We need a plug-in, single-pole surge protector for 240 V AC switchboards, class I+II, on a DIN rail. Panel builders ask us for one because lightning wears these devices out, and nobody wants to rewire a board to change one. The worn half must pull out by hand, without tools and with 100 N at most, while the base stays wired. It mustn't creep out on a shaking board, and it must stand an 80 N push on its front. When it's worn it has to take itself off the supply, show that at the front without power, and report it through a 1 A, 250 V changeover contact wired in 1.5 mm² on a plug.

It must be 18 mm wide, with the DIN 43880 front: 45 mm nose, shoulders 44 mm from the rail. It clips on EN 60715 35 mm rail, 7.5 or 15 deep, lips 1 or 1.5 thick, also with the shallow rail on a flat plate. Keep it within 95 mm from the rail face, 120 mm long with the signal plug in, and 200 g. Each terminal takes 2.5 mm² up to 35 mm² solid or 25 mm² flexible wire at 4.5 N m, holds a 35 mm² wire against 190 N, and also takes a comb busbar fork 12 wide with a 6 mm slot. Electrically: 275 V continuous, 25 kA 10/350, 1.5 kV protection level, and 50 kA fault current behind a 315 A fuse. IP20, -40 to 70 °C.

We'll sell about 50,000 a year and want a factory cost of 12 euros. We make wiring accessories. Assembly is by hand on simple fixtures, so nothing should need adjusting, and our toolroom won't build a tool with more than four side actions.

# The design

**What a lightning current asks of 18 mm**

No load current flows, so the sizes come from the surge. A 25 kA 10/350 impulse carries about 12.5 C and 156,000 A²s. The second figure heats every conductor, and the first heats the arrester. The mechanical cases are 4.5 N m on the clamp screw, 190 N on a wire, 80 N on the front, and years of spring load at up to 70 °C.

**An arrester that stops by itself**

A gas tube alone would carry the surge in little space, but the mains could then feed its arc with up to 50 kA. Varistors alone choke that current, but they leak and age at mains voltage all their life. I put them in series. The 800 V tube stays dark at mains peak (275 × 1.414 = 389 V), and the varistor chokes the current after a surge so that the arc dies.

The varistor's thickness sets its voltage, so more capacity means more area. Two bought 35 x 42 x 3.4 blocks in parallel are rated at 12.5 kA each. A third needs 4.2 mm more width with its plate and solder. The outer plate already stands only 0.2 to 0.6 mm from the cover's tapered wall. A third block would also add 27.5 g and take the module past its 200 g.

The blocks stand upright above the tube, soldered to a centre plate and a U-shaped outer plate of 0.6 copper. A moulded carrier has a web down the middle, with the arrester on one side and the disconnector on the other.

**Getting off the supply**

A worn varistor gets hot, but only while the tube conducts; behind a dark tube it stays cold. A spring strip of beryllium copper is soldered to the outer plate with tin-bismuth, which melts at 138 °C, and springs 1.5 mm clear when the joint lets go. That gap alone could hold an arc. So a plastic shutter leans on the strip under a spring and swings 12° into the gap as soon as it opens, ending at least 2.6 mm past the contact's far edge.

The spring gives 1.11 N/mm × 8 = 8.9 N when set and still 3.8 N when tripped. Through its lever arms (22 and 40 mm) the shutter pushes on the strip with about 5 N. The strip's slope and its own preload add a lift on the joint. A stiffer spring would be surer to trip but would creep the solder sooner.

The same shutter carries a green flag 63 mm above its pivot. The flag moves about 13.5 mm out of a 3 mm long window and uncovers the red carrier, so the indication needs no power.

**Telling the panel**

The shutter's toe holds down a lever in the base, and the lever presses a bought changeover microswitch. Tripping or unplugging frees the lever. Its finger rises about 2.4 mm, and the button comes out 1.5 mm, which is 0.5 past the switching point. The switch, header and push-in plug are bought. A board with three tracks joins switch and header, and the plug sits low at one end, under the line terminal.

**Wire and comb in one terminal**

A screw pressing straight on flexible wire would cut strands. Here the screw's tip bears on a brass bar and draws up a steel cage that squeezes the wire beneath it. The load is 4.5 / (0.2 × 0.006) = 3.75 kN. The cage is folded from 1.8 strip, with two roof laps tapped together for 3.6 mm of thread. It opens 7.9 mm and closes to 0.05.

The bar ends only 4.1 mm inside the housing. Through an opening as wide as the cage, 9.2 x 8.5, a test finger would go about 8 mm in and touch it. So the wire enters through 8.1 x 8.1, which still passes a 7.8 mm conductor.

The comb fork goes under the screw's head, on a brass bridge welded to the bar. The bridge's ears straddle posts in the base. A 190 N pull presses on about 10.5 mm² of nylon, or 18 MPa. The bar moves 0.1 mm before they bear, a third of the socket's preload.

**Sockets that grip but let go**

Each 8 x 1.2 blade enters a claw of 0.7 phosphor bronze and spreads each leaf 0.3 mm. The leaves are slit, so four fingers share the surge. Each presses with about 19 N, against an estimated 10 N of magnetic repulsion at 25 kA.

Pulling out takes 4 leaves × 38 N × 0.35 friction, plus about 16 N for a steel clip that holds a key on the cartridge against vibration: about 70 N. Hoods 4 mm high cover the claws and reach into the cartridge's stepped sole, which lengthens the way over the surface to live metal.

**A shell closed from below**

Two half shells would put a seam through the pocket and both terminals, with rivets across a width that the terminals fill. I use one U-shaped housing and a seat beneath it. Everything loads onto the seat from above, the side or the end, then the housing snaps over four barbs. Its ribs hold the bridges down, and the seat's walls support the pocket floor against the 80 N push.

The seat hooks one rail lip and a sliding latch takes the other. A moulded spring arm would relax at 70 °C, so a wire spring drives the latch with 7 to 15 N. The feet reach 6.5 mm behind the rail face, which leaves 1 mm over a flat plate.

**Making fifty thousand**

At this volume moulds and progressive dies pay for themselves.

- Housing, seat, cover and latch are flame-retardant PA6, with thin walls and mostly 0.5° draft. The housing, seat and cover need at most four slides each.
- The carrier is glass-filled PA6. The shutter and lever are glass-filled PBT, and the shutter stands next to hot solder.
- Bars and bridges are hard brass, blades and electrodes copper, all tinned. Their bends keep an inner radius of at least 0.8 of the thickness.
- Cages are mild steel, zinc plated. Screws are cold headed with rolled threads.

Both terminals use the same pieces, which saves a second set of dies.

**Order of assembly**

1. Solder plates, varistors, tube and tube blade into a stack, and weld the strip to the line blade.
2. Put the stack in the carrier. Fit the shutter and spring, and hold them back. Fit the line blade, rivet it on two studs, solder the strip and snap on the cover.
3. Weld claws to bars, hang the cages, weld on the bridges and run in the screws.
4. Solder switch and header to the board. Load the seat with the board, the lever's spring, lever, clip, terminals, and the latch with its spring. Snap on the housing while a pin holds the latch spring back.
5. Insert plug and cartridge.

**Check**

The model still has the varistor stack and the cage's 1.8 mm floor; the changes to them that this list calls for before release are not yet in it.

- Width 18, nose 45, shoulders 44 mm from the rail beside the nose, falling to 42.8 at the ends: met.
- Rail: met by size. The recess is 35.5 and the slots 1.6 for lips of 1 and 1.5. On a flat plate 1 mm is left.
- Height from the rail 86.1 mm of 95, length with tab and plug 108.6 mm of 120: met.
- Mass: I aim at 180 g, but a rough sum of the pieces comes close to the 200 g limit: to be weighed.
- Wire range: met, 7.9 mm for a 7.8 mm conductor. The comb fork has an opening 14.6 wide, but its 6 mm slot has almost no play on an M6 thread: to be tested.
- **4.5 N m: missed on paper in the cage.** A solid wire in the middle of the 9.2 mm throat bends the floor with 3750 × 9.2 / 8 = 4300 N mm. Mild steel of at most 280 MPa yields right through at 9 × 1.8² / 4 × 280 = 2040 N mm. The floor must become thicker, ribbed or of stronger steel; only 0.4 mm is free under it at the signal end. The roof, which hangs on one lap at each wall, has to be worked out too.
- 190 N pull: to be tested.
- Pull-out about 70 N, hold under vibration, 80 N push: to be tested. So is the push needed to insert the cartridge.
- 240 V supply, 275 V continuous, 1.5 kV protection level and 50 kA fault current: to be tested.
- **25 kA 10/350: missed on paper.** About 8 kJ goes into a stack that takes about 37 J/K, so it warms about 215 K. That melts the release joint and can reach the stack's own 221 °C solder. From room temperature it rides through about 13 kA and trips above that. There is no room for more ceramic, and a hotter release solder would spoil the cut-out. The rating waits for the class I and class II duty tests. Before release the stack must give way to an arrester that stands 25 kA, perhaps a multi-gap tube; its size, its price, how it stops the mains and how its wear melts the release joint have to be worked out.
- Claws: repulsion grows with the square of the current and equals the grip near 34 kA, so I claim no higher peak.
- Disconnection and front indication: travel met, to be tested hot. A varistor worn behind a sound tube trips nothing, so neither flag nor remote contact reports it: missed with this stack. Solder creep under lifelong load is the doubt: the joint's life at 70 °C has to be worked out, and its area and the shutter's spring set by it.
- Remote contact 1 A, 250 V, 1.5 mm²: the bought parts are rated for it. The board's tracks are to be tested.
- IP20: met on paper, also at an empty terminal, and to be tested. A test finger's tip is rounded to a 4 mm radius over its first 3.5 mm, where it is 7.94 across, and then widens by 14°. In a wire opening of 8.1 x 8.1 it jams 3.5 + (8.1 - 7.94) / (2 × 0.123) = 4.2 mm in. Its round nose then stays about 0.5 mm clear of the bar's end even when tilted, and the cage starts 6.6 mm in. Every other opening is narrower than a finger one way.
- -40 to 70 °C: to be tested.
- Four side actions: met, with four each for housing and seat (both ends, both sides) and two for the cover. Hand assembly: nothing is adjusted.
- 12 euros: not costed; bought parts, material, tools and labour have to be added up before release. Snap joints, shared terminal pieces, strip parts and a bought switch and plug serve it.

design.py (build123d, millimetres) builds the pieces and their assembly, and ends with product, the parts list, where each made piece names the folder of its shop programs. Its other words: bodies: what moves as one, the first standing still; joins: how the copies of a body hold; joints: a tree, each at 0 in the pose drawn; holds_by: the pair that keeps a setting, or hand, or load; stops: copies that meet at the end of a range; followers: pushed along until they touch; springs: their two ends; order: each copy with the way it comes from, and how far; show: about six seconds of the product at work; stands: false if it is held, hung or bolted down; mounted: what a wall, door or bench holds; comes_out: pulls right out; bends: pressed aside as the other moves; yearly: how many are made in a year; spec: the ratings, loads, sizes and flows of such a product; tools: tool points with their payload. Part 1 of 2:

FILE: design.py
"""Pluggable single-pole DIN rail surge protector: a base with two terminals and a remote contact, and an arrester cartridge."""
from cmath import phase
from math import asin, cos, degrees, radians, sqrt, tan

from build123d import *


DRAFT = 0.5
SLOPE = tan(radians(DRAFT))
PLAY = 0.2  # between moulded pieces
SIDES = (-1, 1)

# Housing. Widths and lengths count from the middle; the signal end is -y.
HALF_W, END, BEVEL, BEVEL_R, EDGE_R = 9, 44.6, 3, 2.4, 0.6
SIDE_WALL, END_WALL, WALL = 0.8, 1.6, 1
HEEL_Y, HEEL_RISE = 21.5, 1.2  # the feet rise toward the ends
RAIL_Z, RAIL_Y, LIP_SLOT = 6.5, 17.75, 1.6  # EN 60715 rail 35 x 7.5 or 35 x 15: recess 35.5 wide, lips 1 or 1.5 thick
RECESS_Y, FOOT_Y = 19.2, 20  # the foot on the latch's side stands back, so that the hook goes on and off at a small tilt
SHOULDER_Z, SHOULDER_FALL = RAIL_Z + 44, 1.2  # DIN 43880 shoulder
POCKET_Y, POCKET_Z, POCKET_R = 22.6, 17.3, 2.5
DECK_Z = 16.2  # underside of the pocket floor
TONGUE_X, TONGUE_Y, FLANK = 6.55, 21.2, 30  # the guide tongues and the cover's recesses have the same flanks
SHROUD_X, SHROUD_Y, SHROUD_Z = 5.3, (12.2, 19.8), POCKET_Z + 4  # a hood over each claw reaches into the cartridge: 6.3 of creepage at least
COLLAR_Y, COLLAR_Z = 45.4, 12.2
SCREW_Y, SCREW_HOLE = 33.5, 7.8
TUBE_Z, ROOF = 46, 1.1  # the tube keeps the screw captive; its thread runs out of the open cage first, so that it can't jack the housing off
MOUTH_X, MOUTH_Z, MOUTH_Y, MOUTH_W = 4.6, (13.5, 21.6), 40.5, 8.1  # wire opening for 35 mm2: a test finger's tip jams in it, clear of the bar; the way behind it is wider
FORK_X, FORK_Z, FORK_RIM = 7.3, (36.5, 40), 0.4  # slot for a comb fork 12 wide
WINDOW_W, WINDOW_Z = 2.4, (10.6, 13.9)
GUIDE_X = 6.5  # the ribs and walls beside the terminal

# Seat: only its frame round the plug and its feet are seen
SEAT_X, SEAT_END, FLOOR_Z = 7.9, 41.8, RAIL_Z + 1
FRAME_Y, FRAME_X, FRAME_Z = 44.3, 6.3, 11.3
HOOK_Y, BARB_X = 16.2, 8.6
CHEEK_X, CHEEK_Y, TRACK_Z = 4.4, 24, 1.9
LEDGE_Y, LEDGE_Z = RAIL_Y + 1.05, RAIL_Z - 0.5  # the ledge over the latch's nose, which locates the rail's edge
TROUGH_X, TROUGH_Y = (4.2, 5.3), (11.7, 12.7)  # walls round each claw
STOP_Y = (27.6, 28.8)  # the wall that stops the wire and carries the bar
JAMB_Y = (38.2, 40.75)  # the jambs lead the wire on, and hold the housing lengthwise by its cheeks
RAMP = ((-21.2, FLOOR_Z), (-25, FRAME_Z))  # the wall between bar and switch
NOTCH_Y = (-26.4, -21.4)  # room for the lever

# Rail latch
LATCH_X, LATCH_Z, LATCH_NOSE, LATCH_TRAVEL = CHEEK_X - PLAY, (TRACK_Z + 0.1, RAIL_Z - PLAY), 15.7, 2.8
TAB_X, TAB_END, TAB_Z = 7.6, 48.8, (1.2, 7.2)
PRY_X, PRY_Y = 5.8, (END + 1, TAB_END - 1.6)  # slot for a screwdriver
LATCH_RAMP, LATCH_WEDGE, LATCH_STEP_Z = (2.2, 2.5), (16.5, 17.1), 5.2  # the ramp is steep enough for the rail to push the latch back dry
CHANNEL_X, CHANNEL_Y, CHANNEL_Z = 1.7, 30.5, 3

# Terminals, for 4.5 N m on the screw: about 3.75 kN on the wire
OPENING, CAGE_RAISED = 7.9, 2.7  # for 2.5 mm2 up to 35 mm2 solid or 25 mm2 flexible, 7.8 across
BAR_T, BAR_W, BAR_R, BAR_Z = 2.5, 8, 2, MOUTH_Z[0] + OPENING
BAR_TOP = BAR_Z + BAR_T
BAR_LINE = [(MOUTH_Y, BAR_Z + BAR_T / 2), (23.9, BAR_Z + BAR_T / 2), (23.9, 12.55), (20.1, FLOOR_Z + BAR_T / 2), (14, FLOOR_Z + BAR_T / 2)]
THREAD, PITCH, SCREW_L, HEAD_D, HEAD_H, HEAD_R, SOCKET_AF, SOCKET_H = 6, 1, 14.6, 9.6, 4, 0.8, 4, 2.6
HEAD_Z = BAR_TOP + SCREW_L
CAGE_T, CAGE_R, CAGE_L, THROAT_X, LAP_X, LAP_GAP = 1.8, 0.9, 9, MOUTH_X, 3.8, 0.05
CAGE_X, CAGE_ROOF = THROAT_X + CAGE_T, 2 * CAGE_T + LAP_GAP
CLOSED_GAP = CAGE_R - sqrt(CAGE_R ** 2 - (CAGE_R - THROAT_X + BAR_W / 2) ** 2)  # 0.05 is left when the throat's corners meet the bar
THROAT_H, CAGE_TRAVEL = OPENING + BAR_T + CLOSED_GAP, OPENING - CLOSED_GAP
CAGE_Z = MOUTH_Z[0] + CAGE_RAISED
WALL_X, LAP_Z = THROAT_X + CAGE_T / 2, (THROAT_H + CAGE_T / 2, THROAT_H + CAGE_ROOF - CAGE_T / 2)
CAGE_LINE = [(-LAP_X, LAP_Z[0]), (WALL_X, LAP_Z[0]), (WALL_X, -CAGE_T / 2), (-WALL_X, -CAGE_T / 2), (-WALL_X, LAP_Z[1]), (THROAT_X, LAP_Z[1])]
BRIDGE_T, BRIDGE_R, BRIDGE_Y, BRIDGE_Z, BRIDGE_HOLE = 2, 1.6, 6, HEAD_Z - 0.2, 6.4
EAR_X, EAR_Z, EAR_R, SADDLE_X = 7.7, 27, 0.6, BAR_W / 2 + 0.05
BRIDGE_LINE = [(-BRIDGE_Y, BAR_Z), (-BRIDGE_Y, BRIDGE_Z - BRIDGE_T / 2), (BRIDGE_Y, BRIDGE_Z - BRIDGE_T / 2), (BRIDGE_Y, BAR_Z)]

# Socket claws and the retaining clip: lyre springs
BLADE_Y, BLADE_T, BLADE_X, BLADE_R, BLADE_TIP = 16, 1.2, 4, 1, 14.5
CLAW_T, CLAW_R, CLAW_W, CLAW_Z, CLAW_FOOT = 0.7, 1.4, 8, FLOOR_Z + BAR_T, 3.4
CLAW_GAP = BLADE_T - 0.6  # free: the blade spreads it
SLIT_W, SLIT_Z = 1, 4  # each leaf is slit into two fingers, which share the surge
KEY_Y, KEY_NECK, KEY_BULB, KEY_X, KEY_TIP, KEY_LEAD = 4, 1.6, 2.4, 1.8, 10.6, 0.8
CLIP_T, CLIP_R, CLIP_W, CLIP_FOOT = 0.4, 1.6, 5, 2.7
CLIP_GAP = KEY_NECK - 0.5  # free: the key's neck spreads it
LYRE_FLARE = 35

# Remote contact
LEVER_Y, LEVER_Z, LEVER_PIN, LEVER_X = -22.5, 14.4, 1.8, (5.9, 7.6)
FINGER_X, FINGER_Y, FINGER_W, FINGER_Z, FINGER_SLOT = 5, -8.2, 1.8, 19.6, (-10.4, -6.9)
PAD_Y, PAD_Z, WELL_AT, WELL_Z = (-11.3, FINGER_Y + FINGER_W / 2), (12.4, 13.6), (4.8, -9.2), 11.8
CORNERS = [complex(PAD_Y[1] - LEVER_Y, z - LEVER_Z) for z in PAD_Z]  # of the pad: they stop on the spring's well and under the pocket floor
LEVER_RANGE = [degrees(asin((z - LEVER_Z) / abs(corner)) - phase(corner)) for corner, z in zip(CORNERS, (WELL_Z, DECK_Z))]
BOARD_X, BOARD_Y, BOARD_Z, BOARD_T = 7.7, (-44.2, -26.5), 2.4, 0.8
BOARD_TOP, PIN_Z, PIN_W, PIN_HOLE = BOARD_Z + BOARD_T, 1.8, 0.8, 1.2
WAY_PITCH = 3.81
WAYS = (-WAY_PITCH, 0, WAY_PITCH)
HEADER_X, HEADER_L, HEADER_H, HEADER_PIN_Y, HEADER_PIN_Z = 6.4, 9.2, 7.2, -36.3, 6.4
SWITCH_X, SWITCH_Y, SWITCH_T, SWITCH_PINS, SWITCH_PIN_Y = 6.65, (-32.7, -26.2), 5.3, (-5.08, 0, 5.08), -33.5
BUTTON_X, BUTTON_D, BUTTON_L, BUTTON_Y, BUTTON_RANGE = 1.5, 1.6, 3.2, -25.7, [-0.35, 1.65]
BUTTON_Z = BOARD_TOP + SWITCH_T / 2
PLUG_X, PLUG_END, PLUG_Z, NOSE_L, NOSE_Z = 6.1, -59.4, (3.3, 11.1), 6.5, (4.2, 9.2)
PUSHER_W, PUSHER_Z, PUSHER_L, ENTRY_D, ENTRY_Z = 3.1, (6.4, 10.4), 5, 3, 5.3

# Cartridge cover
COVER_X, COVER_Y, COVER_Z = 8.95, 22.5, POCKET_Z  # DIN 43880 nose, 45
CROWN_Z, CROWN_FALL, CROWN_R, CROWN_WALL, RIM_R = 92.6, 1.6, 4.2, 1.5, 0.7
GRIP_X, GRIP_Z, GRIP_Y = 7.1, 89.3, 21
ROOM_X, ROOM_Y = 8, 20
EYE_X, EYE_Y, EYE_W, EYE_FLOOR, SILL_Y = 4.2, 17.9, 3, 89.9, 18.6
CATCH_X, CATCH_Z, CATCH_ROOM, ROOF_RIBS = 4.5, (25, 28), 0.25, (3, 12)

# Carrier and arrester
CARRIER_X, CARRIER_Y, CARRIER_Z, SOLE_X, SOLE_Z = 7.1, ROOM_Y - 0.15, 86.3, ROOM_X - PLAY, 18.7
STEP_Y, STEP_Z = SHROUD_Y[0] - PLAY, (SHROUD_Z + 0.1, SHROUD_Z + 1.4)  # the sole steps up over the hoods
WEB_X = (1.8, 2.8)
ROOT_R, CORNER_R, SHUT_OFF = WALL / 2, 0.6, 3  # where walls meet the web, and each other; the lean of steel that shuts on steel
MOV_T, MOV_Y, MOV_Z, SOLDER = 3.4, 17.5, (41.6, 83.6), 0.1  # each joint has room for solder and for the blocks' tolerance
PARTITION_Z = (MOV_Z[0] - 1.15, MOV_Z[0] - 0.05)
OUTER_T, OUTER_R, CENTRE_T, PLATE_Y, PLATE_Z, TAIL_W = 0.6, 0.5, 0.6, 15.5, (43.8, 81.4), 14
MOV_X = [WEB_X[0] - OUTER_T - SOLDER - MOV_T - n * (MOV_T + CENTRE_T + 2 * SOLDER) for n in (0, 1)]
OUTER_X, OUTER_TOP = MOV_X[1] - SOLDER - OUTER_T / 2, MOV_Z[1] + 1.1
OUTER_LINE = [(OUTER_X, PLATE_Z[0]), (OUTER_X, OUTER_TOP), (WEB_X[0] - OUTER_T / 2, OUTER_TOP), (WEB_X[0] - OUTER_T / 2, PLATE_Z[0])]
TUBE_D, TUBE_T, TUBE_AT = 20, 3.4, (1.5, 29.5)
TUBE_X = WEB_X[0] - BLADE_T - SOLDER - TUBE_T  # its earthed face lies toward the web, under the carrier's partition
CENTRE_X, TAIL_X = (x - SOLDER - CENTRE_T / 2 for x in (MOV_X[0], TUBE_X))
CENTRE_LINE = [(TAIL_X, TUBE_AT[1] - TAIL_W / 2), (TAIL_X, 39.7), (CENTRE_X, 41.2), (CENTRE_X, PLATE_Z[1])]
CONTACT_Y, CONTACT_Z, CONTACT_W, CONTACT_L, CONTACT_R, CONTACT_H = 11.2, 64, 3.6, 12, 0.5, WEB_X[1] - WEB_X[0]

# Blades and the thermal disconnector
SHANK_X, SHANK_Z, LOCK_X, NECK_Z = -5.5, (26, 35), -3, 24.5
RISER_X, RISER_Y, RISER_Z = WEB_X[1] + BLADE_T / 2, (-17.8, -9.4), (37, 70.5)
STUDS, STUD_D, STUD_HEAD = ((-14.5, 42), (-14.5, 54)), 2, (3.4, 0.7)  # hot riveted over the riser
LINE_BLADE_LINE = [(SHANK_X, -BLADE_Y), (RISER_X, -BLADE_Y), (RISER_X, RISER_Y[1])]
BEND_Y = BLADE_Y - BLADE_T / 2 - BLADE_R  # where the blades' bends end
FLAG_X, FLAG_Y, FLAG_Z = WEB_X[0] - BLADE_T / 2, -4.5, 36
TUBE_BLADE_LINE = [(SHANK_X, BLADE_Y), (FLAG_X, BLADE_Y), (FLAG_X, FLAG_Y)]
TUBE_LOCK_X = FLAG_X - BLADE_T / 2 - BLADE_R
STRIP_T, STRIP_R, STRIP_W, STRIP_FREE = 0.4, 0.8, 13, 4.5  # its root is bent 4.5 degrees further than it sits: the tip springs 1.5 off the contact
STRIP_X = (WEB_X[1] + BLADE_T + STRIP_T / 2, WEB_X[1] + STRIP_T / 2)  # on the riser and on the contact
STRIP_LINE = [(STRIP_X[0], -BEND_Y), (STRIP_X[0], -8.6), (STRIP_X[0] + 0.5, 6.2), (STRIP_X[1], 9.2), (STRIP_X[1], CONTACT_Y + CONTACT_W / 2)]
PIVOT, POST_D, HUB_D, TRIP, TRIP_STOP_Z = (3, 24), 4, 6.6, 12, (69, 73)
SHUTTER_X, SHIELD_Y, SHIELD_Z, BACK_Y = (2.9, 3.9), (-5, 8.25), (54, 73.7), 11
SIGNAL_Y, SIGNAL_Z = (-19.1, -15), (86.5, 87.4)  # the green flag
SPRING_X, SPRING_Z, SPRING_Y, PILOT = 5, 46, (-8, 4), 1.8

# Springs: wire, outside diameter, active coils, free length, fitted length
SHUTTER_SPRING = (0.5, 4, 13, 20, SPRING_Y[1] - SPRING_Y[0])  # soft, since the release joint bears it for life
LEVER_SPRING = (0.25, 2.8, 8, 10, PAD_Z[0] - FLOOR_Z)
LATCH_SPRING = (0.5, 3, 14, 15, END - END_WALL - CHANNEL_Y)

PLANES = {"x": Plane.YZ, "y": Plane.XZ, "z": Plane.XY}


def rect(u, v, r=0):
    """A rectangle's corners; u and v are (from, to), or one number for both sides of the middle."""
    (u0, u1), (v0, v1) = (sorted(s) if isinstance(s, tuple) else (-s, s) for s in (u, v))
    return [(u0, v0, r), (u1, v0, r), (u1, v1, r), (u0, v1, r)]


def about(middle, half):
    return (middle - half, middle + half)


def on(side, span):
    return (side * span[0], side * span[1])


def pad(axis, start, end, outline, taper=DRAFT, mode=Mode.ADD):
    """Sketches corners (u, v, radius) across an axis and extrudes them from start to end, narrowing by the draft."""
    way = Vector(*(float(axis == a) for a in "xyz"))
    area = sum(a[0] * b[1] - a[1] * b[0] for a, b in zip(outline, outline[1:] + outline[:1]))
    with BuildSketch(Plane(way * start, PLANES[axis].x_dir, PLANES[axis].z_dir)) as sketch:
        Polygon(*[p[:2] for p in outline[::1 if area > 0 else -1]], align=None)  # anticlockwise, also when mirrored
        for u, v, r in (p for p in outline if p[2:] and p[2]):
            fillet(sketch.vertices().sort_by_distance((u, v, 0))[0], r)
    return extrude(sketch.sketch, amount=abs(end - start), dir=way * (end - start), taper=taper, mode=mode)


def cut(axis, start, end, outline, taper=DRAFT):
    return pad(axis, start, end, outline, taper, Mode.SUBTRACT)


def boss(axis, start, end, at, d, taper=DRAFT, mode=Mode.ADD):
    """The same for a circle."""
    way = Vector(*(float(axis == a) for a in "xyz"))
    with BuildSketch(Plane(way * start, PLANES[axis].x_dir, PLANES[axis].z_dir)) as sketch:
        with Locations(at):
            Circle(d / 2)
    return extrude(sketch.sketch, amount=abs(end - start), dir=way * (end - start), taper=taper, mode=mode)


def bore(axis, start, end, at, d, taper=DRAFT):
    return boss(axis, start, end, at, d, taper, Mode.SUBTRACT)


def band(line, t, r):
    """The outline of a strip of thickness t that is bent along a centre line with the inner radius r."""
    points = [complex(*p) for p in line]
    ways = [(b - a) / abs(b - a) for a, b in zip(points, points[1:])]
    edges = {1: [], -1: []}
    for p, a, b in zip(points, ways[:1] + ways, ways + ways[-1:]):
        turn = round(phase(b / a), 9)
        for side in edges:
            q = p + side * 1j * (a + b) / abs(a + b) * t / 2 / cos(turn / 2)
            edges[side].append((q.real, q.imag, 0 if not turn else r if turn * side > 0 else r + t))
    return edges[1] + edges[-1][::-1]


def lyre(t, r, gap, foot, waist, height, knee=None):
    """The centre line of a two-leaf spring that stands on z = 0 and just closes on a gap. Its leaves lean in from the foot, or from a knee."""
    root = [(foot, t / 2), *([(foot, knee)] if knee else [])]
    x = gap / 2 + t / 2
    for _ in range(8):  # the waist's radius eases it away from the corner point
        lean = phase(complex(waist - root[-1][1], foot - x))
        half = (lean + radians(LYRE_FLARE)) / 2
        x = gap / 2 + r + t - (r + t / 2) * cos(half - lean) / cos(half)
    leaf = [*root, (x, waist), (x + (height - waist) * tan(radians(LYRE_FLARE)), height)]
    return [(-u, v) for u, v in leaf[::-1]] + leaf


CLAW_LINE = lyre(CLAW_T, CLAW_R, CLAW_GAP, CLAW_FOOT, 8, 9.7)
CLIP_LINE = lyre(CLIP_T, CLIP_R, CLIP_GAP, CLIP_FOOT, 6.7, 8.5, knee=3.6)


def bevelled(x, y, bevel, r):
    quarter = [(x, y - bevel, r), (x - bevel, y, r)]
    half = quarter + [(-u, v, r) for u, v, r in quarter[::-1]]
    return half + [(-u, -v, r) for u, v, r in half]


def entries(side):
    """The wire opening and the fork slot of one tower."""
    with BuildPart() as openings:
        pad("y", side * END, side * MOUTH_Y, rect(MOUTH_W / 2, MOUTH_Z, 0.6))
        pad("y", side * END, side * MOUTH_Y, rect(FORK_X, FORK_Z, 1.5))
    return openings.part


def shoulder(y):
    """The height of a tower's sloping top."""
    return SHOULDER_Z - SHOULDER_FALL * (abs(y) - POCKET_Y) / (END - POCKET_Y)


def gable(drop):
    return [(-END, 0), (END, 0), (END, shoulder(END) - drop), (0, shoulder(0) - drop), (-END, shoulder(END) - drop)]


def housing_room():
    """The inside of the housing, open at the bottom"""
    wall_y = POCKET_Y + 1.2
    top_y = wall_y + (SHOULDER_Z - DECK_Z) * SLOPE
    with BuildPart() as room:
        pad("z", 0, SHOULDER_Z, bevelled(HALF_W - SIDE_WALL, END - END_WALL, BEVEL - 1.1, BEVEL_R - WALL))
        cut("x", -HALF_W, HALF_W, [(-top_y, SHOULDER_Z), (-wall_y, DECK_Z, POCKET_R + 1), (wall_y, DECK_Z, POCKET_R + 1), (top_y, SHOULDER_Z)], 0)
        for side in SIDES:
            pad("z", DECK_Z - 1, SHOULDER_Z, rect(TONGUE_X - 0.7, on(side, (TONGUE_Y + 1.1, STOP_Y[0])), 1))
            pad("z", DECK_Z - 0.1, SHROUD_Z - ROOF, rect(SHROUD_X - WALL, on(side, (SHROUD_Y[0] + 0.9, SHROUD_Y[1] - 0.9))))
        pad("x", -HALF_W, HALF_W, gable(ROOF), 0, Mode.INTERSECT)
        pad("z", 0, FRAME_Z + 0.1, rect(HALF_W - SIDE_WALL, (-COLLAR_Y - 1, -SCREW_Y)))
    return room.part


def funnel(z, x, y, half, lead):
    """A chamfered slot through a floor whose top is at z."""
    cut("z", z, z - ROOF - 0.1, rect(x, about(y, half)), 0)
    cut("z", z, z - lead, rect(x + lead, about(y, half + lead)), 45)


def make_housing():
    top_y, root = POCKET_Y + (SHOULDER_Z - POCKET_Z) * SLOPE, TONGUE_X + 3 * tan(radians(FLANK))
    with BuildPart() as housing:
        pad("z", 0, SHOULDER_Z + 2, bevelled(HALF_W, END, BEVEL, BEVEL_R), 0)
        pad("x", -HALF_W, HALF_W, gable(0), 0, Mode.INTERSECT)
        fillet(housing.edges().filter_by(lambda e: e.bounding_box().min.Z > TUBE_Z and abs(e.center().Y) > 1), EDGE_R)
        with BuildPart(mode=Mode.SUBTRACT):  # the cartridge's pocket, with a guide tongue on each tower
            pad("x", -HALF_W, HALF_W, [(-top_y - 3 * SLOPE, SHOULDER_Z + 3), (-POCKET_Y, POCKET_Z, POCKET_R), (POCKET_Y, POCKET_Z, POCKET_R), (top_y + 3 * SLOPE, SHOULDER_Z + 3)], 0)
            for side in SIDES:
                cut("z", POCKET_Z, SHOULDER_Z + 3, [(-root, side * (TONGUE_Y + 3)), (-TONGUE_X, side * TONGUE_Y, 0.8), (TONGUE_X, side * TONGUE_Y, 0.8), (root, side * (TONGUE_Y + 3))])
        for side in SIDES:
            pad("z", POCKET_Z, SHROUD_Z, rect(SHROUD_X, on(side, SHROUD_Y), 0.8))
        chamfer(housing.edges().filter_by_position(Axis.Z, SHROUD_Z - 0.01, SHROUD_Z + 0.01), 0.3)
        pad("x", -HALF_W, HALF_W, [(-COLLAR_Y, 0), (-COLLAR_Y, COLLAR_Z - 0.1, 0.3), (-MOUTH_Y, COLLAR_Z), (-MOUTH_Y, 0)], 0)  # collar round the plug
        add(housing_room(), mode=Mode.SUBTRACT)
        cut("x", -HALF_W, HALF_W, [(-COLLAR_Y, 0), (-COLLAR_Y, HEEL_RISE), (-HEEL_Y, 0)], 0)
        cut("x", -HALF_W, HALF_W, [(COLLAR_Y, 0), (COLLAR_Y, HEEL_RISE), (HEEL_Y, 0)], 0)
        cut("x", -HALF_W, HALF_W, [(-HEEL_Y, 0), (0.7 - HEEL_Y, 3.5), (-RECESS_Y, 5.2), (-RECESS_Y, RAIL_Z, 0.5), (FOOT_Y, RAIL_Z, 1.2), (FOOT_Y, 0)], 0)  # rail recess
        for side in SIDES:
            y = side * SCREW_Y
            boss("z", shoulder(y) - ROOF / 2, TUBE_Z, (0, y), SCREW_HOLE + 2 * WALL)
            bore("z", SHOULDER_Z, TUBE_Z - 1, (0, y), SCREW_HOLE)
            for hand in SIDES:
                pad("z", shoulder(END) - ROOF / 2, COLLAR_Z, rect(on(hand, (MOUTH_X - 0.3, MOUTH_X + 1.1)), on(side, (MOUTH_Y + 0.05, END - 0.6))))  # cheeks that lead the wire in
                for leg in about(y, BRIDGE_Y):  # ribs with a lead-in guide the bridge and hold its ears down
                    pad("z", shoulder(y) - ROOF / 2, EAR_Z + 0.1, rect(on(hand, (GUIDE_X, HALF_W - 0.4)), about(leg, 0.55)))
                    cut("y", *about(leg, 1), [(hand * GUIDE_X, EAR_Z), (hand * (GUIDE_X + 0.6), EAR_Z), (hand * GUIDE_X, EAR_Z + 2)], 0)
                cut("x", hand * HALF_W, hand * SEAT_X, rect(about(y, WINDOW_W / 2), WINDOW_Z), 0)
            add(entries(side), mode=Mode.SUBTRACT)
            funnel(SHROUD_Z, BLADE_X + 0.25, side * BLADE_Y, BLADE_T / 2 + PLAY, 0.4)
        fillet(housing.edges().filter_by(lambda e: e.center().Z > shoulder(SCREW_Y) - 0.3 and e.bounding_box().size.X > 7 and e.bounding_box().size.Y > 7), EDGE_R)  # screw holes
        slots = housing.edges().filter_by_position(Axis.Z, FORK_Z[0] - 0.1, FORK_Z[1] + 0.1)
        fillet(slots.filter_by(lambda e: all(abs(v.Y) > END - END_WALL for v in e.vertices())), FORK_RIM)
        funnel(POCKET_Z, KEY_X + 0.3, KEY_Y, KEY_BULB / 2 + PLAY, 0.6)  # coding hole
        cut("z", POCKET_Z, DECK_Z, rect((FINGER_X - PLAY, SEAT_X), FINGER_SLOT, 0.3), 0)  # for the lever's finger
        x, z, tooth = CHEEK_X, LATCH_STEP_Z + PLAY, CHANNEL_X - 0.3  # the latch's gate; its tooth seats the spring
        cut("y", END, MOUTH_Y, [(-x, 0), (-x, z), (-tooth, z), (-tooth, CHANNEL_Z + PLAY), (tooth, CHANNEL_Z + PLAY), (tooth, z), (x, z), (x, 0)], 0)
    return housing.part


def seat_tunnel():
    """The room of the signal board, right through the seat"""
    roof, stop = BOARD_TOP + HEADER_H + 0.1, BOARD_Y[1] + 0.1
    return [(-FRAME_Y, BOARD_Z), (-39.5, BOARD_Z), (-39.5, 1.7), (-30.5, 1.4), (-30.5, BOARD_Z), (stop, BOARD_Z), (stop, BOARD_TOP), (stop + 1, BOARD_TOP), (stop + 1, 1.3),
            (-21, 1.1), (-20.2, 3.4), (-19, 4.3), (-19, RAIL_Z - 0.1), (RAMP[0][0] - 0.3, RAIL_Z - 0.1), (RAMP[1][0] - 0.6, roof), (-FRAME_Y, roof)]


def make_seat():
    lip, rise = RAIL_Z - LIP_SLOT, HEEL_RISE / (COLLAR_Y - HEEL_Y)
    hook = [(-RAIL_Y - 2.1, 0), (-RAIL_Y - 1.2, 2.7), (-HOOK_Y, lip - 0.6), (-HOOK_Y, lip), (0.45 - RAIL_Y, lip), (-RAIL_Y, lip + 0.7), (-RAIL_Y, RAIL_Z)]  # its sloped root wedges the lip of the EN 60715 rail
    with BuildPart() as seat:
        for hand in SIDES:
            pad("x", 0, hand * SEAT_X, [(-COLLAR_Y - 1, HEEL_RISE + rise), (-HEEL_Y, 0), *hook, (RAIL_Y + 1, RAIL_Z), (RAIL_Y + 1, FLOOR_Z), *RAMP, (-COLLAR_Y - 1, FRAME_Z)])
        cut("y", -COLLAR_Y, -COLLAR_Y - 2, rect(HALF_W, (0, COLLAR_Z)), 0)
        with BuildPart():  # the foot that the latch runs in
            pad("z", FLOOR_Z, 0, [(-SEAT_X, RAIL_Y), (SEAT_X, RAIL_Y), (SEAT_X, JAMB_Y[1]), (SEAT_X - 1, SEAT_END), (1 - SEAT_X, SEAT_END), (-SEAT_X, JAMB_Y[1])])
            cut("x", -HALF_W, HALF_W, [(COLLAR_Y, 0), (COLLAR_Y, HEEL_RISE), (HEEL_Y, 0)], 0)
            cut("x", -HALF_W, HALF_W, [(RAIL_Y, 0), (RAIL_Y, RAIL_Z - 1), (FOOT_Y, RAIL_Z - 2), (FOOT_Y + 0.1, 0)], 0)  # room for the rail's edge while the hook goes on
            cut("y", LEDGE_Y, SEAT_END, rect(CHEEK_X, (TRACK_Z, RAIL_Z)), -DRAFT)
            cut("y", RAIL_Y, LEDGE_Y, rect(CHEEK_X, (TRACK_Z, LEDGE_Z)), 0)
            cut("z", TRACK_Z + 0.5, 0, rect(CHEEK_X + 0.1, (RAIL_Y - 1, CHEEK_Y)), 0)
            for hand in SIDES:  # cored out
                cut("z", 0, RAIL_Z - 0.5, rect(on(hand, (CHEEK_X + 1.1, SEAT_X - 0.95)), (FOOT_Y + 1.2, SEAT_END - 2), 0.4))
        for side in SIDES:
            foot = FLOOR_Z - 0.1 if side > 0 else FRAME_Z - 0.1
            pad("z", foot, BAR_Z, rect(SEAT_X - 0.5, on(side, STOP_Y)))
            pad("z", FLOOR_Z - 0.1, DECK_Z, rect(TROUGH_X[1] - 0.3, on(side, TROUGH_Y)))
            for hand in SIDES:
                wall = [(GUIDE_X, STOP_Y[0] - 0.9), (SEAT_X, STOP_Y[0] - 0.9), (SEAT_X, JAMB_Y[1]), (MOUTH_X, JAMB_Y[1]), (MOUTH_X, JAMB_Y[0]), (GUIDE_X, JAMB_Y[0])]
                pad("z", foot, BAR_Z, [(hand * x, side * y) for x, y in wall])  # the bridge stands on it
                pad("z", BAR_Z, EAR_Z - 0.5, rect(on(hand, (GUIDE_X + 0.15, SEAT_X - 0.15)), about(side * SCREW_Y, BRIDGE_Y - BRIDGE_T / 2 - 0.1)))  # between its ears: takes the wire's pull
                pad("z", FLOOR_Z - 0.1, DECK_Z, rect(on(hand, TROUGH_X), on(side, (TROUGH_Y[0], STOP_Y[0] + 0.5))))
                z0, z1 = WINDOW_Z[0] + 0.05, WINDOW_Z[1] - 0.2
                pad("y", side * SCREW_Y - WINDOW_W / 2 + PLAY, side * SCREW_Y + WINDOW_W / 2 - PLAY,
                    [(hand * (SEAT_X - 0.3), z0), (hand * BARB_X, z0), (hand * BARB_X, z0 + 0.5), (hand * (SEAT_X - 0.3), z1)], 0)  # barb
        boss("z", FLOOR_Z - 0.1, WELL_Z, WELL_AT, LEVER_SPRING[1] + 2)  # the lever spring's well
        bore("z", FLOOR_Z, WELL_Z, WELL_AT, LEVER_SPRING[1] + PLAY, -DRAFT)
        pad("z", FLOOR_Z - 0.1, DECK_Z, rect(CLIP_W / 2 + 1.2, about(KEY_Y, CLIP_FOOT + 1.4), 1))  # the clip's well
        cut("z", FLOOR_Z, DECK_Z, rect(CLIP_W / 2 + 0.1, about(KEY_Y, CLIP_FOOT + 0.45)), -DRAFT)  # with room for its knees to spread
        for hand in SIDES:
            cut("x", 0, hand * SEAT_X, seat_tunnel(), -DRAFT)
        cut("y", -COLLAR_Y, -FRAME_Y + 0.1, rect(FRAME_X, (BOARD_Z, BOARD_TOP + HEADER_H + 0.1)), 0)
        cut("x", TROUGH_X[1] - 0.1, SEAT_X, rect(NOTCH_Y, (RAIL_Z - 1, DECK_Z + 1)), 0)
        boss("x", TROUGH_X[1] - 0.2, LEVER_X[1] + 0.2, (LEVER_Y, LEVER_Z), LEVER_PIN, 0)
    return seat.part


def make_latch():
    z0, z1 = LATCH_Z
    lip, top, step = RAIL_Z - LIP_SLOT, LEDGE_Z - 0.15, END - END_WALL - LATCH_TRAVEL - 0.1
    with BuildPart() as latch:
        pad("z", z0, z1, rect(LATCH_X, (LATCH_NOSE, END + 1)))
        cut("x", -TAB_X, TAB_X, [(LATCH_NOSE, z0), (LATCH_NOSE + LATCH_RAMP[0], z0), (LATCH_NOSE, z0 + LATCH_RAMP[1])], 0)  # lead-in over the lip of the EN 60715 rail
        cut("x", -TAB_X, TAB_X, [(LATCH_NOSE, lip), (LATCH_WEDGE[0], lip), (LATCH_WEDGE[1], top), (LEDGE_Y + PLAY, top), (LEDGE_Y + PLAY, z1), (LATCH_NOSE, z1)], 0)  # the flat holds the lip, the slope wedges it
        cut("z", LATCH_STEP_Z, z1, rect(TAB_X, (step, END + 1)), 0)  # the housing's end wall stops it both ways
        cut("z", CHANNEL_Z, z1, rect(CHANNEL_X, (CHANNEL_Y, END + 0.5)), -DRAFT)
        cut("z", CHANNEL_Z, z0, rect(CHANNEL_X / 2, (SEAT_END, END)))  # a fixture's pin holds the spring back through here while the housing goes on
        cut("z", z1, CHANNEL_Z, rect(LATCH_X - 1.4, (LATCH_WEDGE[1] + 1.4, CHANNEL_Y - 1.2), 0.4))  # cored out
        for z in TAB_Z:
            pad("z", z0, z, rect(TAB_X, (END, TAB_END), 1.2))
        fillet(latch.edges().group_by(Axis.Z)[-1] + latch.edges().group_by(Axis.Z)[0], 0.5)
        cut("z", TAB_Z[1], TAB_Z[0], rect(PRY_X, PRY_Y, 0.4))
    return latch.part


def make_bar():
    with BuildPart() as bar:
        pad("x", -BAR_W / 2, BAR_W / 2, band(BAR_LINE, BAR_T, BAR_R), 0)
    return bar.part


def make_cage():
    """Folded from strip. The screw passes through both laps of its roof and ties them together."""
    with BuildPart() as cage:
        pad("y", -CAGE_L / 2, CAGE_L / 2, band(CAGE_LINE, CAGE_T, CAGE_R), 0)
        bore("z", THROAT_H, THROAT_H + CAGE_ROOF, (0, 0), THREAD, 0)  # M6
    return cage.part


def make_bridge():
    """Welded astride the bar, it closes a frame through the cage. The screw's head clears it by 0.2, or clamps a comb fork on it."""
    with BuildPart() as bridge:
        pad("x", -EAR_X, EAR_X, band(BRIDGE_LINE, BRIDGE_T, BRIDGE_R), 0)
        for hand in SIDES:
            cut("y", -2 * BRIDGE_Y, 2 * BRIDGE_Y, rect(on(hand, (CAGE_X, HALF_W)), (EAR_Z, TUBE_Z), EAR_R), 0)
        cut("y", -2 * BRIDGE_Y, 2 * BRIDGE_Y, rect(SADDLE_X, (BAR_Z, BAR_TOP)), 0)
        bore("z", EAR_Z, TUBE_Z, (0, 0), BRIDGE_HOLE, 0)
    return bridge.part


def make_screw():
    with BuildPart() as screw:
        boss("z", 0, HEAD_H, (0, 0), HEAD_D, 0)
        fillet(screw.edges().group_by(Axis.Z)[-1], HEAD_R)
        boss("z", 0, -SCREW_L, (0, 0), THREAD, 0)
        chamfer(screw.edges().group_by(Axis.Z)[0], 0.6)
        with BuildSketch(Plane.XY.offset(HEAD_H)):
            RegularPolygon(SOCKET_AF / 2, 6, major_radius=False)
        extrude(amount=-SOCKET_H, mode=Mode.SUBTRACT)
    return screw.part


def make_claw():
    with BuildPart() as claw:
        pad("x", -CLAW_W / 2, CLAW_W / 2, band(CLAW_LINE, CLAW_T, CLAW_R), 0)
        lean = degrees(phase(complex(*CLAW_LINE[-2]) - complex(*CLAW_LINE[-3]))) - 90
        for side in SIDES:
            with BuildSketch(Plane.YZ.offset(-SLIT_W / 2)):
                with Locations(Pos(side * CLAW_FOOT, CLAW_T / 2) * Rot(0, 0, side * lean) * Pos(0, SLIT_Z)):
                    Rectangle(2 * CLAW_FOOT, 2 * SLIT_Z, align=(Align.CENTER, Align.MIN))
            extrude(amount=SLIT_W, mode=Mode.SUBTRACT)
    return claw.part


def make_clip():
    with BuildPart() as clip:
        pad("x", -CLIP_W / 2, CLIP_W / 2, band(CLIP_LINE, CLIP_T, CLIP_R), 0)
    return clip.part


def make_lever():
    """A bell crank: the shutter holds its finger down, and its paddle presses the switch"""
    x0, x1 = LEVER_X
    y0, y1 = about(FINGER_Y, FINGER_W / 2)
    with BuildPart() as lever:
        boss("x", x1, TROUGH_X[1] + PLAY, (LEVER_Y, LEVER_Z), LEVER_PIN + 2.2, 0)
        pad("x", x1, x0, [(LEVER_Y, LEVER_Z - 1.3), (PAD_Y[0], PAD_Z[0]), (y0, PAD_Z[0]), (y0, PAD_Z[1]), (PAD_Y[0], PAD_Z[1]), (LEVER_Y, LEVER_Z + 1.3)], 0)
        pad("x", x1, FINGER_X - 2, rect(PAD_Y, PAD_Z))
        pad("x", x1, FINGER_X, [(y0, PAD_Z[0] + 0.5), (y1, PAD_Z[0] + 0.5), (y1, FINGER_Z, 0.8), (y0, FINGER_Z, 0.8)], 0)
        pad("x", x1, x0, [(LEVER_Y - 1.6, LEVER_Z), (BUTTON_Y + 0.3, BUTTON_Z), (BUTTON_Y + 1.7, BUTTON_Z), (LEVER_Y + 1.2, LEVER_Z)], 0)
        boss("x", x1, BUTTON_X - BUTTON_D / 2, (BUTTON_Y + 0.95, BUTTON_Z), 2)
        bore("x", x1, TROUGH_X[1], (LEVER_Y, LEVER_Z), LEVER_PIN + PLAY, 0)
    return lever.part


def make_board():
    with BuildPart() as board:
        pad("z", 0, BOARD_T, rect(BOARD_X, BOARD_Y), 0)
        with Locations(*[(x, HEADER_PIN_Y) for x in WAYS], *[(x, SWITCH_PIN_Y) for x in SWITCH_PINS]):
            Hole(PIN_HOLE / 2)
    return board.part


def make_switch():
    with BuildPart() as case:
        pad("z", BOARD_TOP, BOARD_TOP + SWITCH_T, rect(SWITCH_X, SWITCH_Y, 0.4), 0)
        bore("y", SWITCH_Y[1], BUTTON_Y - BUTTON_L + BUTTON_RANGE[0], (BUTTON_X, BUTTON_Z), BUTTON_D + 0.1, 0)
    return case.part


def make_switch_button():
    with BuildPart() as button:
        boss("y", BUTTON_Y - BUTTON_L, BUTTON_Y, (BUTTON_X, BUTTON_Z), BUTTON_D, 0)
        fillet(button.edges().group_by(Axis.Y)[-1], 0.3)
    return button.part


def make_switch_pin():
    with BuildPart() as pin:
        pad("x", -PIN_W / 2, PIN_W / 2, band([(SWITCH_Y[0], BUTTON_Z), (SWITCH_PIN_Y, BUTTON_Z), (SWITCH_PIN_Y, PIN_Z)], 0.5, 0.3), 0)
    return pin.part


def make_header_pin():
    with BuildPart() as pin:
        pad("x", -PIN_W / 2, PIN_W / 2, band([(1.5 - FRAME_Y, HEADER_PIN_Z), (HEADER_PIN_Y, HEADER_PIN_Z), (HEADER_PIN_Y, PIN_Z)], PIN_W, 0.3), 0)
    return pin.part


def make_header():
    with BuildPart() as header:
        pad("y", -FRAME_Y, HEADER_L - FRAME_Y, rect(HEADER_X, (BOARD_TOP, BOARD_TOP + HEADER_H)), 0)
        cut("y", -FRAME_Y, NOSE_L - FRAME_Y, rect(HEADER_X - 0.7, (NOSE_Z[0] - 0.05, NOSE_Z[1] + 0.05)), 0)
        cut("z", NOSE_Z[1], COLLAR_Z, rect(2.2, (1.5 - FRAME_Y, 4 - FRAME_Y)), 0)  # for the plug's detent
        with Locations(*[(x, 0) for x in WAYS]):
            add(make_header_pin(), mode=Mode.SUBTRACT)
    return header.part


def make_pusher():
    with BuildPart() as pusher:
        pad("y", PLUG_END - 0.4, PLUG_END + PUSHER_L, rect(PUSHER_W / 2, PUSHER_Z, 0.4), 0)
        bore("y", PLUG_END - 0.4, PLUG_END + PUSHER_L, (0, ENTRY_Z), ENTRY_D, 0)
        bore("y", PLUG_END - 0.4, PLUG_END + 2, (0, PUSHER_Z[1] - 1.6), 1.4, 0)  # test hole
    return pusher.part


def make_plug():
    z0, z1 = PLUG_Z
    neck = BOARD_TOP + HEADER_H - 0.4
    with BuildPart() as plug:
        pad("x", -PLUG_X, PLUG_X, [(-FRAME_Y, z0), (PLUG_END, z0), (PLUG_END, PUSHER_Z[1] - 0.3), (PLUG_END + 1.5, z1), (-50, z1), (-48, neck), (-FRAME_Y, neck)], 0)
        cut("z", neck, z1, rect(PUSHER_W / 2, (-53, -FRAME_Y)), 0)  # finger hollow
        cut("z", neck, neck - 0.3, rect(PLUG_X, (-46.6, -46.1)), 0)  # seam of its cap
        bore("x", -PLUG_X, 0.3 - PLUG_X, (-52, 7.7), 1.6, 30)  # dimple
        pad("y", -FRAME_Y, NOSE_L - FRAME_Y, rect(HEADER_X - 0.75, NOSE_Z, 0.5), 0)
        pad("x", -2, 2, [(1.45 - FRAME_Y, NOSE_Z[1]), (2 - FRAME_Y, NOSE_Z[1] + 0.4), (3.8 - FRAME_Y, NOSE_Z[1])], 0)  # a detent, sloped both ways
        cut("y", -FRAME_Y, NOSE_L - FRAME_Y, rect(HEADER_X - 1.6, (NOSE_Z[1] - 1.1, NOSE_Z[1] - 0.5)), 0)  # the lip under it gives
        for x in WAYS:
            cut("y", 1 - FRAME_Y, NOSE_L - FRAME_Y, rect(about(x, PIN_W / 2), about(HEADER_PIN_Z, PIN_W / 2)), 0)
            cut("y", PLUG_END, PLUG_END + PUSHER_L, rect(about(x, PUSHER_W / 2), PUSHER_Z, 0.4), 0)
            cut("y", PLUG_END, PLUG_END + 1.5, rect(about(x, PUSHER_W / 2), (z0 + 0.4, PUSHER_Z[0] + 1), 0.6), 0)  # square mouth
            bore("y", PLUG_END, PLUG_END + 8, (x, ENTRY_Z), ENTRY_D, 0)
    return plug.part


def crown(inset):
    """The cartridge's side outline, with its arched top."""
    with BuildSketch(Plane.YZ) as side:
        with BuildLine():
            ThreePointArc((-COVER_Y, CROWN_Z - CROWN_FALL - inset), (0, CROWN_Z - inset), (COVER_Y, CROWN_Z - CROWN_FALL - inset))
            Polyline((COVER_Y, CROWN_Z - CROWN_FALL - inset), (COVER_Y, COVER_Z), (-COVER_Y, COVER_Z), (-COVER_Y, CROWN_Z - CROWN_FALL - inset))
        make_face()
    return side.sketch


def cover_room():
    """The inside of the cover"""
    with BuildPart() as room:
        pad("z", COVER_Z, CROWN_Z, rect(ROOM_X, ROOM_Y))
        extrude(crown(CROWN_WALL), amount=COVER_X, both=True, mode=Mode.INTERSECT)
        fillet(room.edges().group_by(Axis.Z)[-1], CROWN_R - CROWN_WALL)
    return room.part


def grip(side):
    """The recess in a narrow face, with the window for the carrier's barb. Between the towers it widens with the tongues' draft."""
    half = [(GRIP_X + SHOULDER_Z * SLOPE / cos(radians(FLANK)), 0, 0), (GRIP_X, SHOULDER_Z, 0), (GRIP_X, GRIP_Z, 2.6)]
    with BuildPart() as recess:
        pad("y", side * COVER_Y, side * GRIP_Y, half + [(-x, z, r) for x, z, r in half[::-1]], FLANK)
        pad("y", side * GRIP_Y, side * (ROOM_Y - 0.2), rect(CATCH_X, CATCH_Z), 0)
    return recess.part


def eye(side):
    """An opening in the crown."""
    with BuildPart() as opening:
        pad("z", CROWN_Z, EYE_FLOOR, rect(EYE_X, about(side * EYE_Y, EYE_W / 2), 1.3))
    return opening.part


def make_cover():
    with BuildPart() as cover:
        extrude(crown(0), amount=COVER_X, both=True)
        fillet(cover.edges().filter_by(GeomType.CIRCLE), CROWN_R)
        fillet(cover.edges().filter_by(lambda e: abs(e.center().Y) > COVER_Y - 0.01 and e.center().Z > COVER_Z + 1), RIM_R)
        pad("x", -HALF_W, HALF_W, rect(COVER_Y + 0.05, (COVER_Z, CROWN_Z + 5), POCKET_R + PLAY), 0, Mode.INTERSECT)
        add(cover_room(), mode=Mode.SUBTRACT)
        for side in SIDES:
            add(grip(side), mode=Mode.SUBTRACT)
        for y in ROOF_RIBS:  # they bear on the carrier
            pad("z", CROWN_Z - WALL, CARRIER_Z, rect(EYE_X, about(y, WALL / 2)))
        for side, y in zip(SIDES, (SILL_Y, EYE_Y - EYE_W / 2 - WALL)):  # a sill frames the flag in the near opening; the far one is blind
            pad("z", CROWN_Z - CROWN_FALL - 0.2, EYE_FLOOR - WALL, rect(EYE_X + WALL, on(side, (y, ROOM_Y)), 0.5))
            add(eye(side), mode=Mode.SUBTRACT)
    return cover.part


def wall_corner(inset, z, r=0):
    """A corner on the carrier's narrow side, which leans with the cover's core."""
    return (CARRIER_Y - inset - (z - COVER_Z) * SLOPE, z, r)


def carrier_outline(inset, top, sole, step=None):
    """The carrier's outside or, a wall further in, a chamber's; its sole is stepped or flat."""
    r = CORNER_R + WALL - inset
    foot = [(STEP_Y - inset, sole, r), (STEP_Y - inset, step, ROOT_R + inset), wall_corner(inset, step, r)] if step else [wall_corner(inset, sole, r)]
    half = foot + [wall_corner(inset, top, r)]
    return half + [(-y, z, r) for y, z, r in half[::-1]]


def chamber(start, end, outline):
    """A room on one side of the carrier's web, rounded where its walls meet the web."""
    with BuildPart() as room:
        pad("x", start, end, outline, -DRAFT)
        fillet(room.faces().sort_by(Axis.X)[0 if end > start else -1].edges(), ROOT_R)
    return room.part


def slit(y):
    """Through the carrier's sole, for a blade."""
    return rect(about(y, BLADE_T / 2 + 0.03), (STEP_Z[0] - 1, STEP_Z[1] + 1))


def carrier_body():
    """A web with the arrester's chamber on one side and the disconnector on the other"""
    x0, x1 = WEB_X
    with BuildPart() as carrier:
        for hand in SIDES:
            pad("x", x0, hand * SOLE_X, carrier_outline(0, CARRIER_Z, COVER_Z, STEP_Z[0]))
            cut("x", hand * CARRIER_X, hand * SOLE_X, rect(COVER_Y, (STEP_Z[1], CROWN_Z)), 0)
        add(chamber(x0, -SOLE_X, carrier_outline(WALL, PARTITION_Z[0], SOLE_Z, STEP_Z[1])), mode=Mode.SUBTRACT)  # the partition parts line from earth
        add(chamber(x0, -SOLE_X, carrier_outline(WALL, CARRIER_Z - WALL, PARTITION_Z[1])), mode=Mode.SUBTRACT)  # and carries the varistors
        add(chamber(x1, SOLE_X, carrier_outline(WALL, CROWN_Z, SOLE_Z, STEP_Z[1])), mode=Mode.SUBTRACT)
        cut("x", x1, SOLE_X, rect((-COVER_Y, 0), (76, CROWN_Z)), -DRAFT)  # way for the flag
        cut("x", x0, x0 - 2 * ROOT_R, rect((STEP_Y - 2 * WALL, BLADE_Y + 0.5), (STEP_Z[1], STEP_Z[1] + 2 * ROOT_R)), -DRAFT)  # square seat for the tube blade
        cut("x", x1, x1 + 2 * ROOT_R, [wall_corner(WALL, z) for z in TRIP_STOP_Z] + [wall_corner(2 * WALL, z) for z in TRIP_STOP_Z[::-1]], -DRAFT)  # square stop for the shutter
        cut("x", MOV_X[0] + 0.1, -CARRIER_X, rect(about(TUBE_AT[0], TAIL_W / 2 + 0.4), about(MOV_Z[0], 2)), -DRAFT)  # way for the centre electrode's tail
        cut("x", x0, x1, rect(about(CONTACT_Y, CONTACT_W / 2 + CONTACT_H + 0.1), about(CONTACT_Z, CONTACT_L / 2 + CONTACT_H + 0.1), 0.3), 0)  # window of the release joint
        boss("x", x1, CARRIER_X, PIVOT, POST_D)
        bore("x", x0, CARRIER_X - WALL, PIVOT, POST_D - 2 * WALL)
        pad("x", x1, CARRIER_X, spring_cup(SPRING_Y[0], 1, 8))
        pad("x", x1, SHUTTER_X[1] + 1, rect((SHIELD_Y[0] - 1.4, SHIELD_Y[0] - PLAY), (SHIELD_Z[0], SHIELD_Z[0] + 3)), 0)  # the shutter is held against it while the strip is soldered
        cut("x", LOCK_X, SOLE_X, slit(-BLADE_Y), -SHUT_OFF)  # close at its end, where the blade seats
        cut("x", TUBE_LOCK_X, -SOLE_X, slit(BLADE_Y), -DRAFT)
        cut("x", x0, x1, rect(about(-BLADE_Y, BLADE_T / 2 + 0.1), (STEP_Z[1] - 0.1, SHANK_Z[1] + 0.1)), 0)
        cut("x", x0, x1, rect((-BLADE_Y, -BEND_Y), (SHANK_Z[0] - 0.1, SHANK_Z[1] + 0.1)), 0)
        cut("x", FINGER_X - 2 * PLAY, SOLE_X, rect(FINGER_SLOT, (COVER_Z - 1, SOLE_Z + 1)), -DRAFT)  # way in for the lever's finger
        neck, bulb = KEY_NECK / 2, KEY_BULB / 2
        key = [(neck, COVER_Z + 0.5), (neck, 13.5), (bulb, 13.1), (bulb, 12.5), (0.45, KEY_TIP)]  # coding key: the clip bears on its shoulders
        pad("x", x0, -KEY_X, [(KEY_Y + y, z) for y, z in key] + [(KEY_Y - y, z) for y, z in key[::-1]])
        for hand in SIDES:
            cut("y", *about(KEY_Y, KEY_BULB), [(hand * KEY_X, KEY_TIP), (hand * (KEY_X - KEY_LEAD), KEY_TIP), (hand * KEY_X, KEY_TIP + KEY_LEAD)], 0)
        for side in SIDES:  # barbs for the cover, with room for the scatter of both mouldings up to the roof ribs
            z0, z1 = CATCH_Z[0] + CATCH_ROOM, CATCH_Z[1] - 0.1
            for hand in SIDES:
                pad("x", x0, hand * (CATCH_X - PLAY), [(side * (CARRIER_Y - 0.3), z0), (side * (ROOM_Y + 0.5), z0), (side * (ROOM_Y + 0.5), z0 + 0.6), (side * (CARRIER_Y - 0.3), z1)])
    return carrier.part


def make_carrier(riveted=True):
    """As it is fitted, with heads on its studs, or as it is moulded."""
    (d, h), top = STUD_HEAD, WEB_X[1] + BLADE_T
    with BuildPart() as carrier:
        add(carrier_body())
        for at in STUDS:
            boss("x", WEB_X[1], top + (0 if riveted else h * (d / STUD_D) ** 2), at, STUD_D)
            if riveted:
                boss("x", top, top + h, at, d, 0)
    return carrier.part


def spring_cup(y, way, depth):
    """The section of a seat for the shutter's spring, at y and open that way."""
    half = SHUTTER_SPRING[1] / 2 + PLAY
    lip = [(y, half), (y + depth * way, half), (y + depth * way, half + 1.1), (y - 1.2 * way, half + 1.1)]
    return [(u, SPRING_Z + v) for u, v in lip] + [(u, SPRING_Z - v) for u, v in lip[::-1]]

def make_shutter():
    """Its shield passes under the strip and covers the contact; its flag leaves the window and its toe lets the lever rise"""
    x0, x1 = SHUTTER_X
    y, z = PIVOT
    toe = [(y, z - 2.6), (FINGER_Y + 1.5, FINGER_Z), (FINGER_Y - 2, FINGER_Z), (FINGER_Y - 2, FINGER_Z + 1.3), (FINGER_Y + 1.3, FINGER_Z + 1.3), (y, z - 1.2)]
    with BuildPart() as shutter:
        pad("x", x0, x1, [(y - 2, z), (y + 3, z), (BACK_Y, SPRING_Z - 4), (BACK_Y, SPRING_Z + 4), (SHIELD_Y[1], SHIELD_Z[0] + 1), (SHIELD_Y[1], SHIELD_Z[1], 0.5),
                          (-2, SHIELD_Z[1] + 1, 3), (SIGNAL_Y[1], SIGNAL_Z[1]), (SIGNAL_Y[0], SIGNAL_Z[1]), (SIGNAL_Y[0], SIGNAL_Z[0] - 1.5),
                          (SHIELD_Y[0], SHIELD_Z[1] - 3, 3), (SHIELD_Y[0], SHIELD_Z[0] - 1), (SPRING_Y[1], SPRING_Z + 4), (SPRING_Y[1], SPRING_Z - 4)], 0)
        pad("x", x0, x1, [(y, z + 2.5), toe[3], toe[2], toe[1], toe[0]], 0)
        cut("z", CONTACT_Z - STRIP_W / 2 - 1, SHIELD_Z[1] + 1, [(x1, SHIELD_Y[1] - 1.05), (x1, SHIELD_Y[1]), (x1 - 0.6, SHIELD_Y[1])], 0)  # wedge
        pad("x", x0, CARRIER_X, toe)
        boss("x", x0, CARRIER_X, PIVOT, HUB_D)
        pad("x", x0, CARRIER_X, rect((SPRING_Y[1] + 0.1, SPRING_Y[1] + 1.1), (z, SHIELD_Z[0] + 1)))
        pad("x", x0, CARRIER_X, spring_cup(SPRING_Y[1], -1, 1.5))
        pad("x", *about(SPRING_X, PILOT / 2), rect((SPRING_Y[1] - 2.5, SPRING_Y[1] + 0.5), about(SPRING_Z, PILOT / 2), 0.4), 0)  # pilot in the spring's end
        for hand in SIDES:
            pad("x", x0, hand * (EYE_X + 0.4), rect(SIGNAL_Y, SIGNAL_Z))
        bore("x", x0, CARRIER_X, PIVOT, POST_D + PLAY, -DRAFT)
    return shutter.part


def tongue():
    return [(-BLADE_X, BLADE_TIP, 1), (BLADE_X, BLADE_TIP, 1)]


def line_tongue():
    """Its notch takes the carrier's sole."""
    relief = WEB_X[1] - BLADE_R - 0.6
    return [*tongue(), (BLADE_X, NECK_Z), (relief, NECK_Z), (relief, SHANK_Z[0]), (SHANK_X, SHANK_Z[0]),
            (SHANK_X, STEP_Z[1]), (LOCK_X, STEP_Z[1]), (LOCK_X, STEP_Z[0]), (-BLADE_X, STEP_Z[0])]


def riser():
    (y0, y1), (z0, z1) = RISER_Y, RISER_Z
    return [(y1, SHANK_Z[1], 0), (y1, z1, 1), (y0, z1, 1), (y0, z0, 1), (-BEND_Y, z0, 0), (-BEND_Y, SHANK_Z[1], 0)]


def make_line_blade():
    """The blade that carries the disconnect strip on its riser"""
    with BuildPart() as blade:
        pad("z", *SHANK_Z, band(LINE_BLADE_LINE, BLADE_T, BLADE_R), 0)
        pad("x", *about(RISER_X, BLADE_T / 2), riser(), 0)
        pad("y", *about(-BLADE_Y, BLADE_T / 2), line_tongue(), 0)
        for at in STUDS:
            bore("x", *about(RISER_X, BLADE_T / 2), at, STUD_D + 0.1, 0)
    return blade.part


def tube_tongue():
    """Its shoulder lies under the carrier's sole."""
    return [*tongue(), (BLADE_X, STEP_Z[0]), (TUBE_LOCK_X, STEP_Z[0]), (TUBE_LOCK_X, STEP_Z[1]), (SHANK_X, STEP_Z[1]), (-BLADE_X, STEP_Z[0])]


def make_tube_blade():
    """The blade whose flag is soldered to the gas tube"""
    with BuildPart() as blade:
        pad("z", STEP_Z[1], FLAG_Z, band(TUBE_BLADE_LINE, BLADE_T, BLADE_R), 0)
        pad("y", *about(BLADE_Y, BLADE_T / 2), tube_tongue(), 0)
    return blade.part
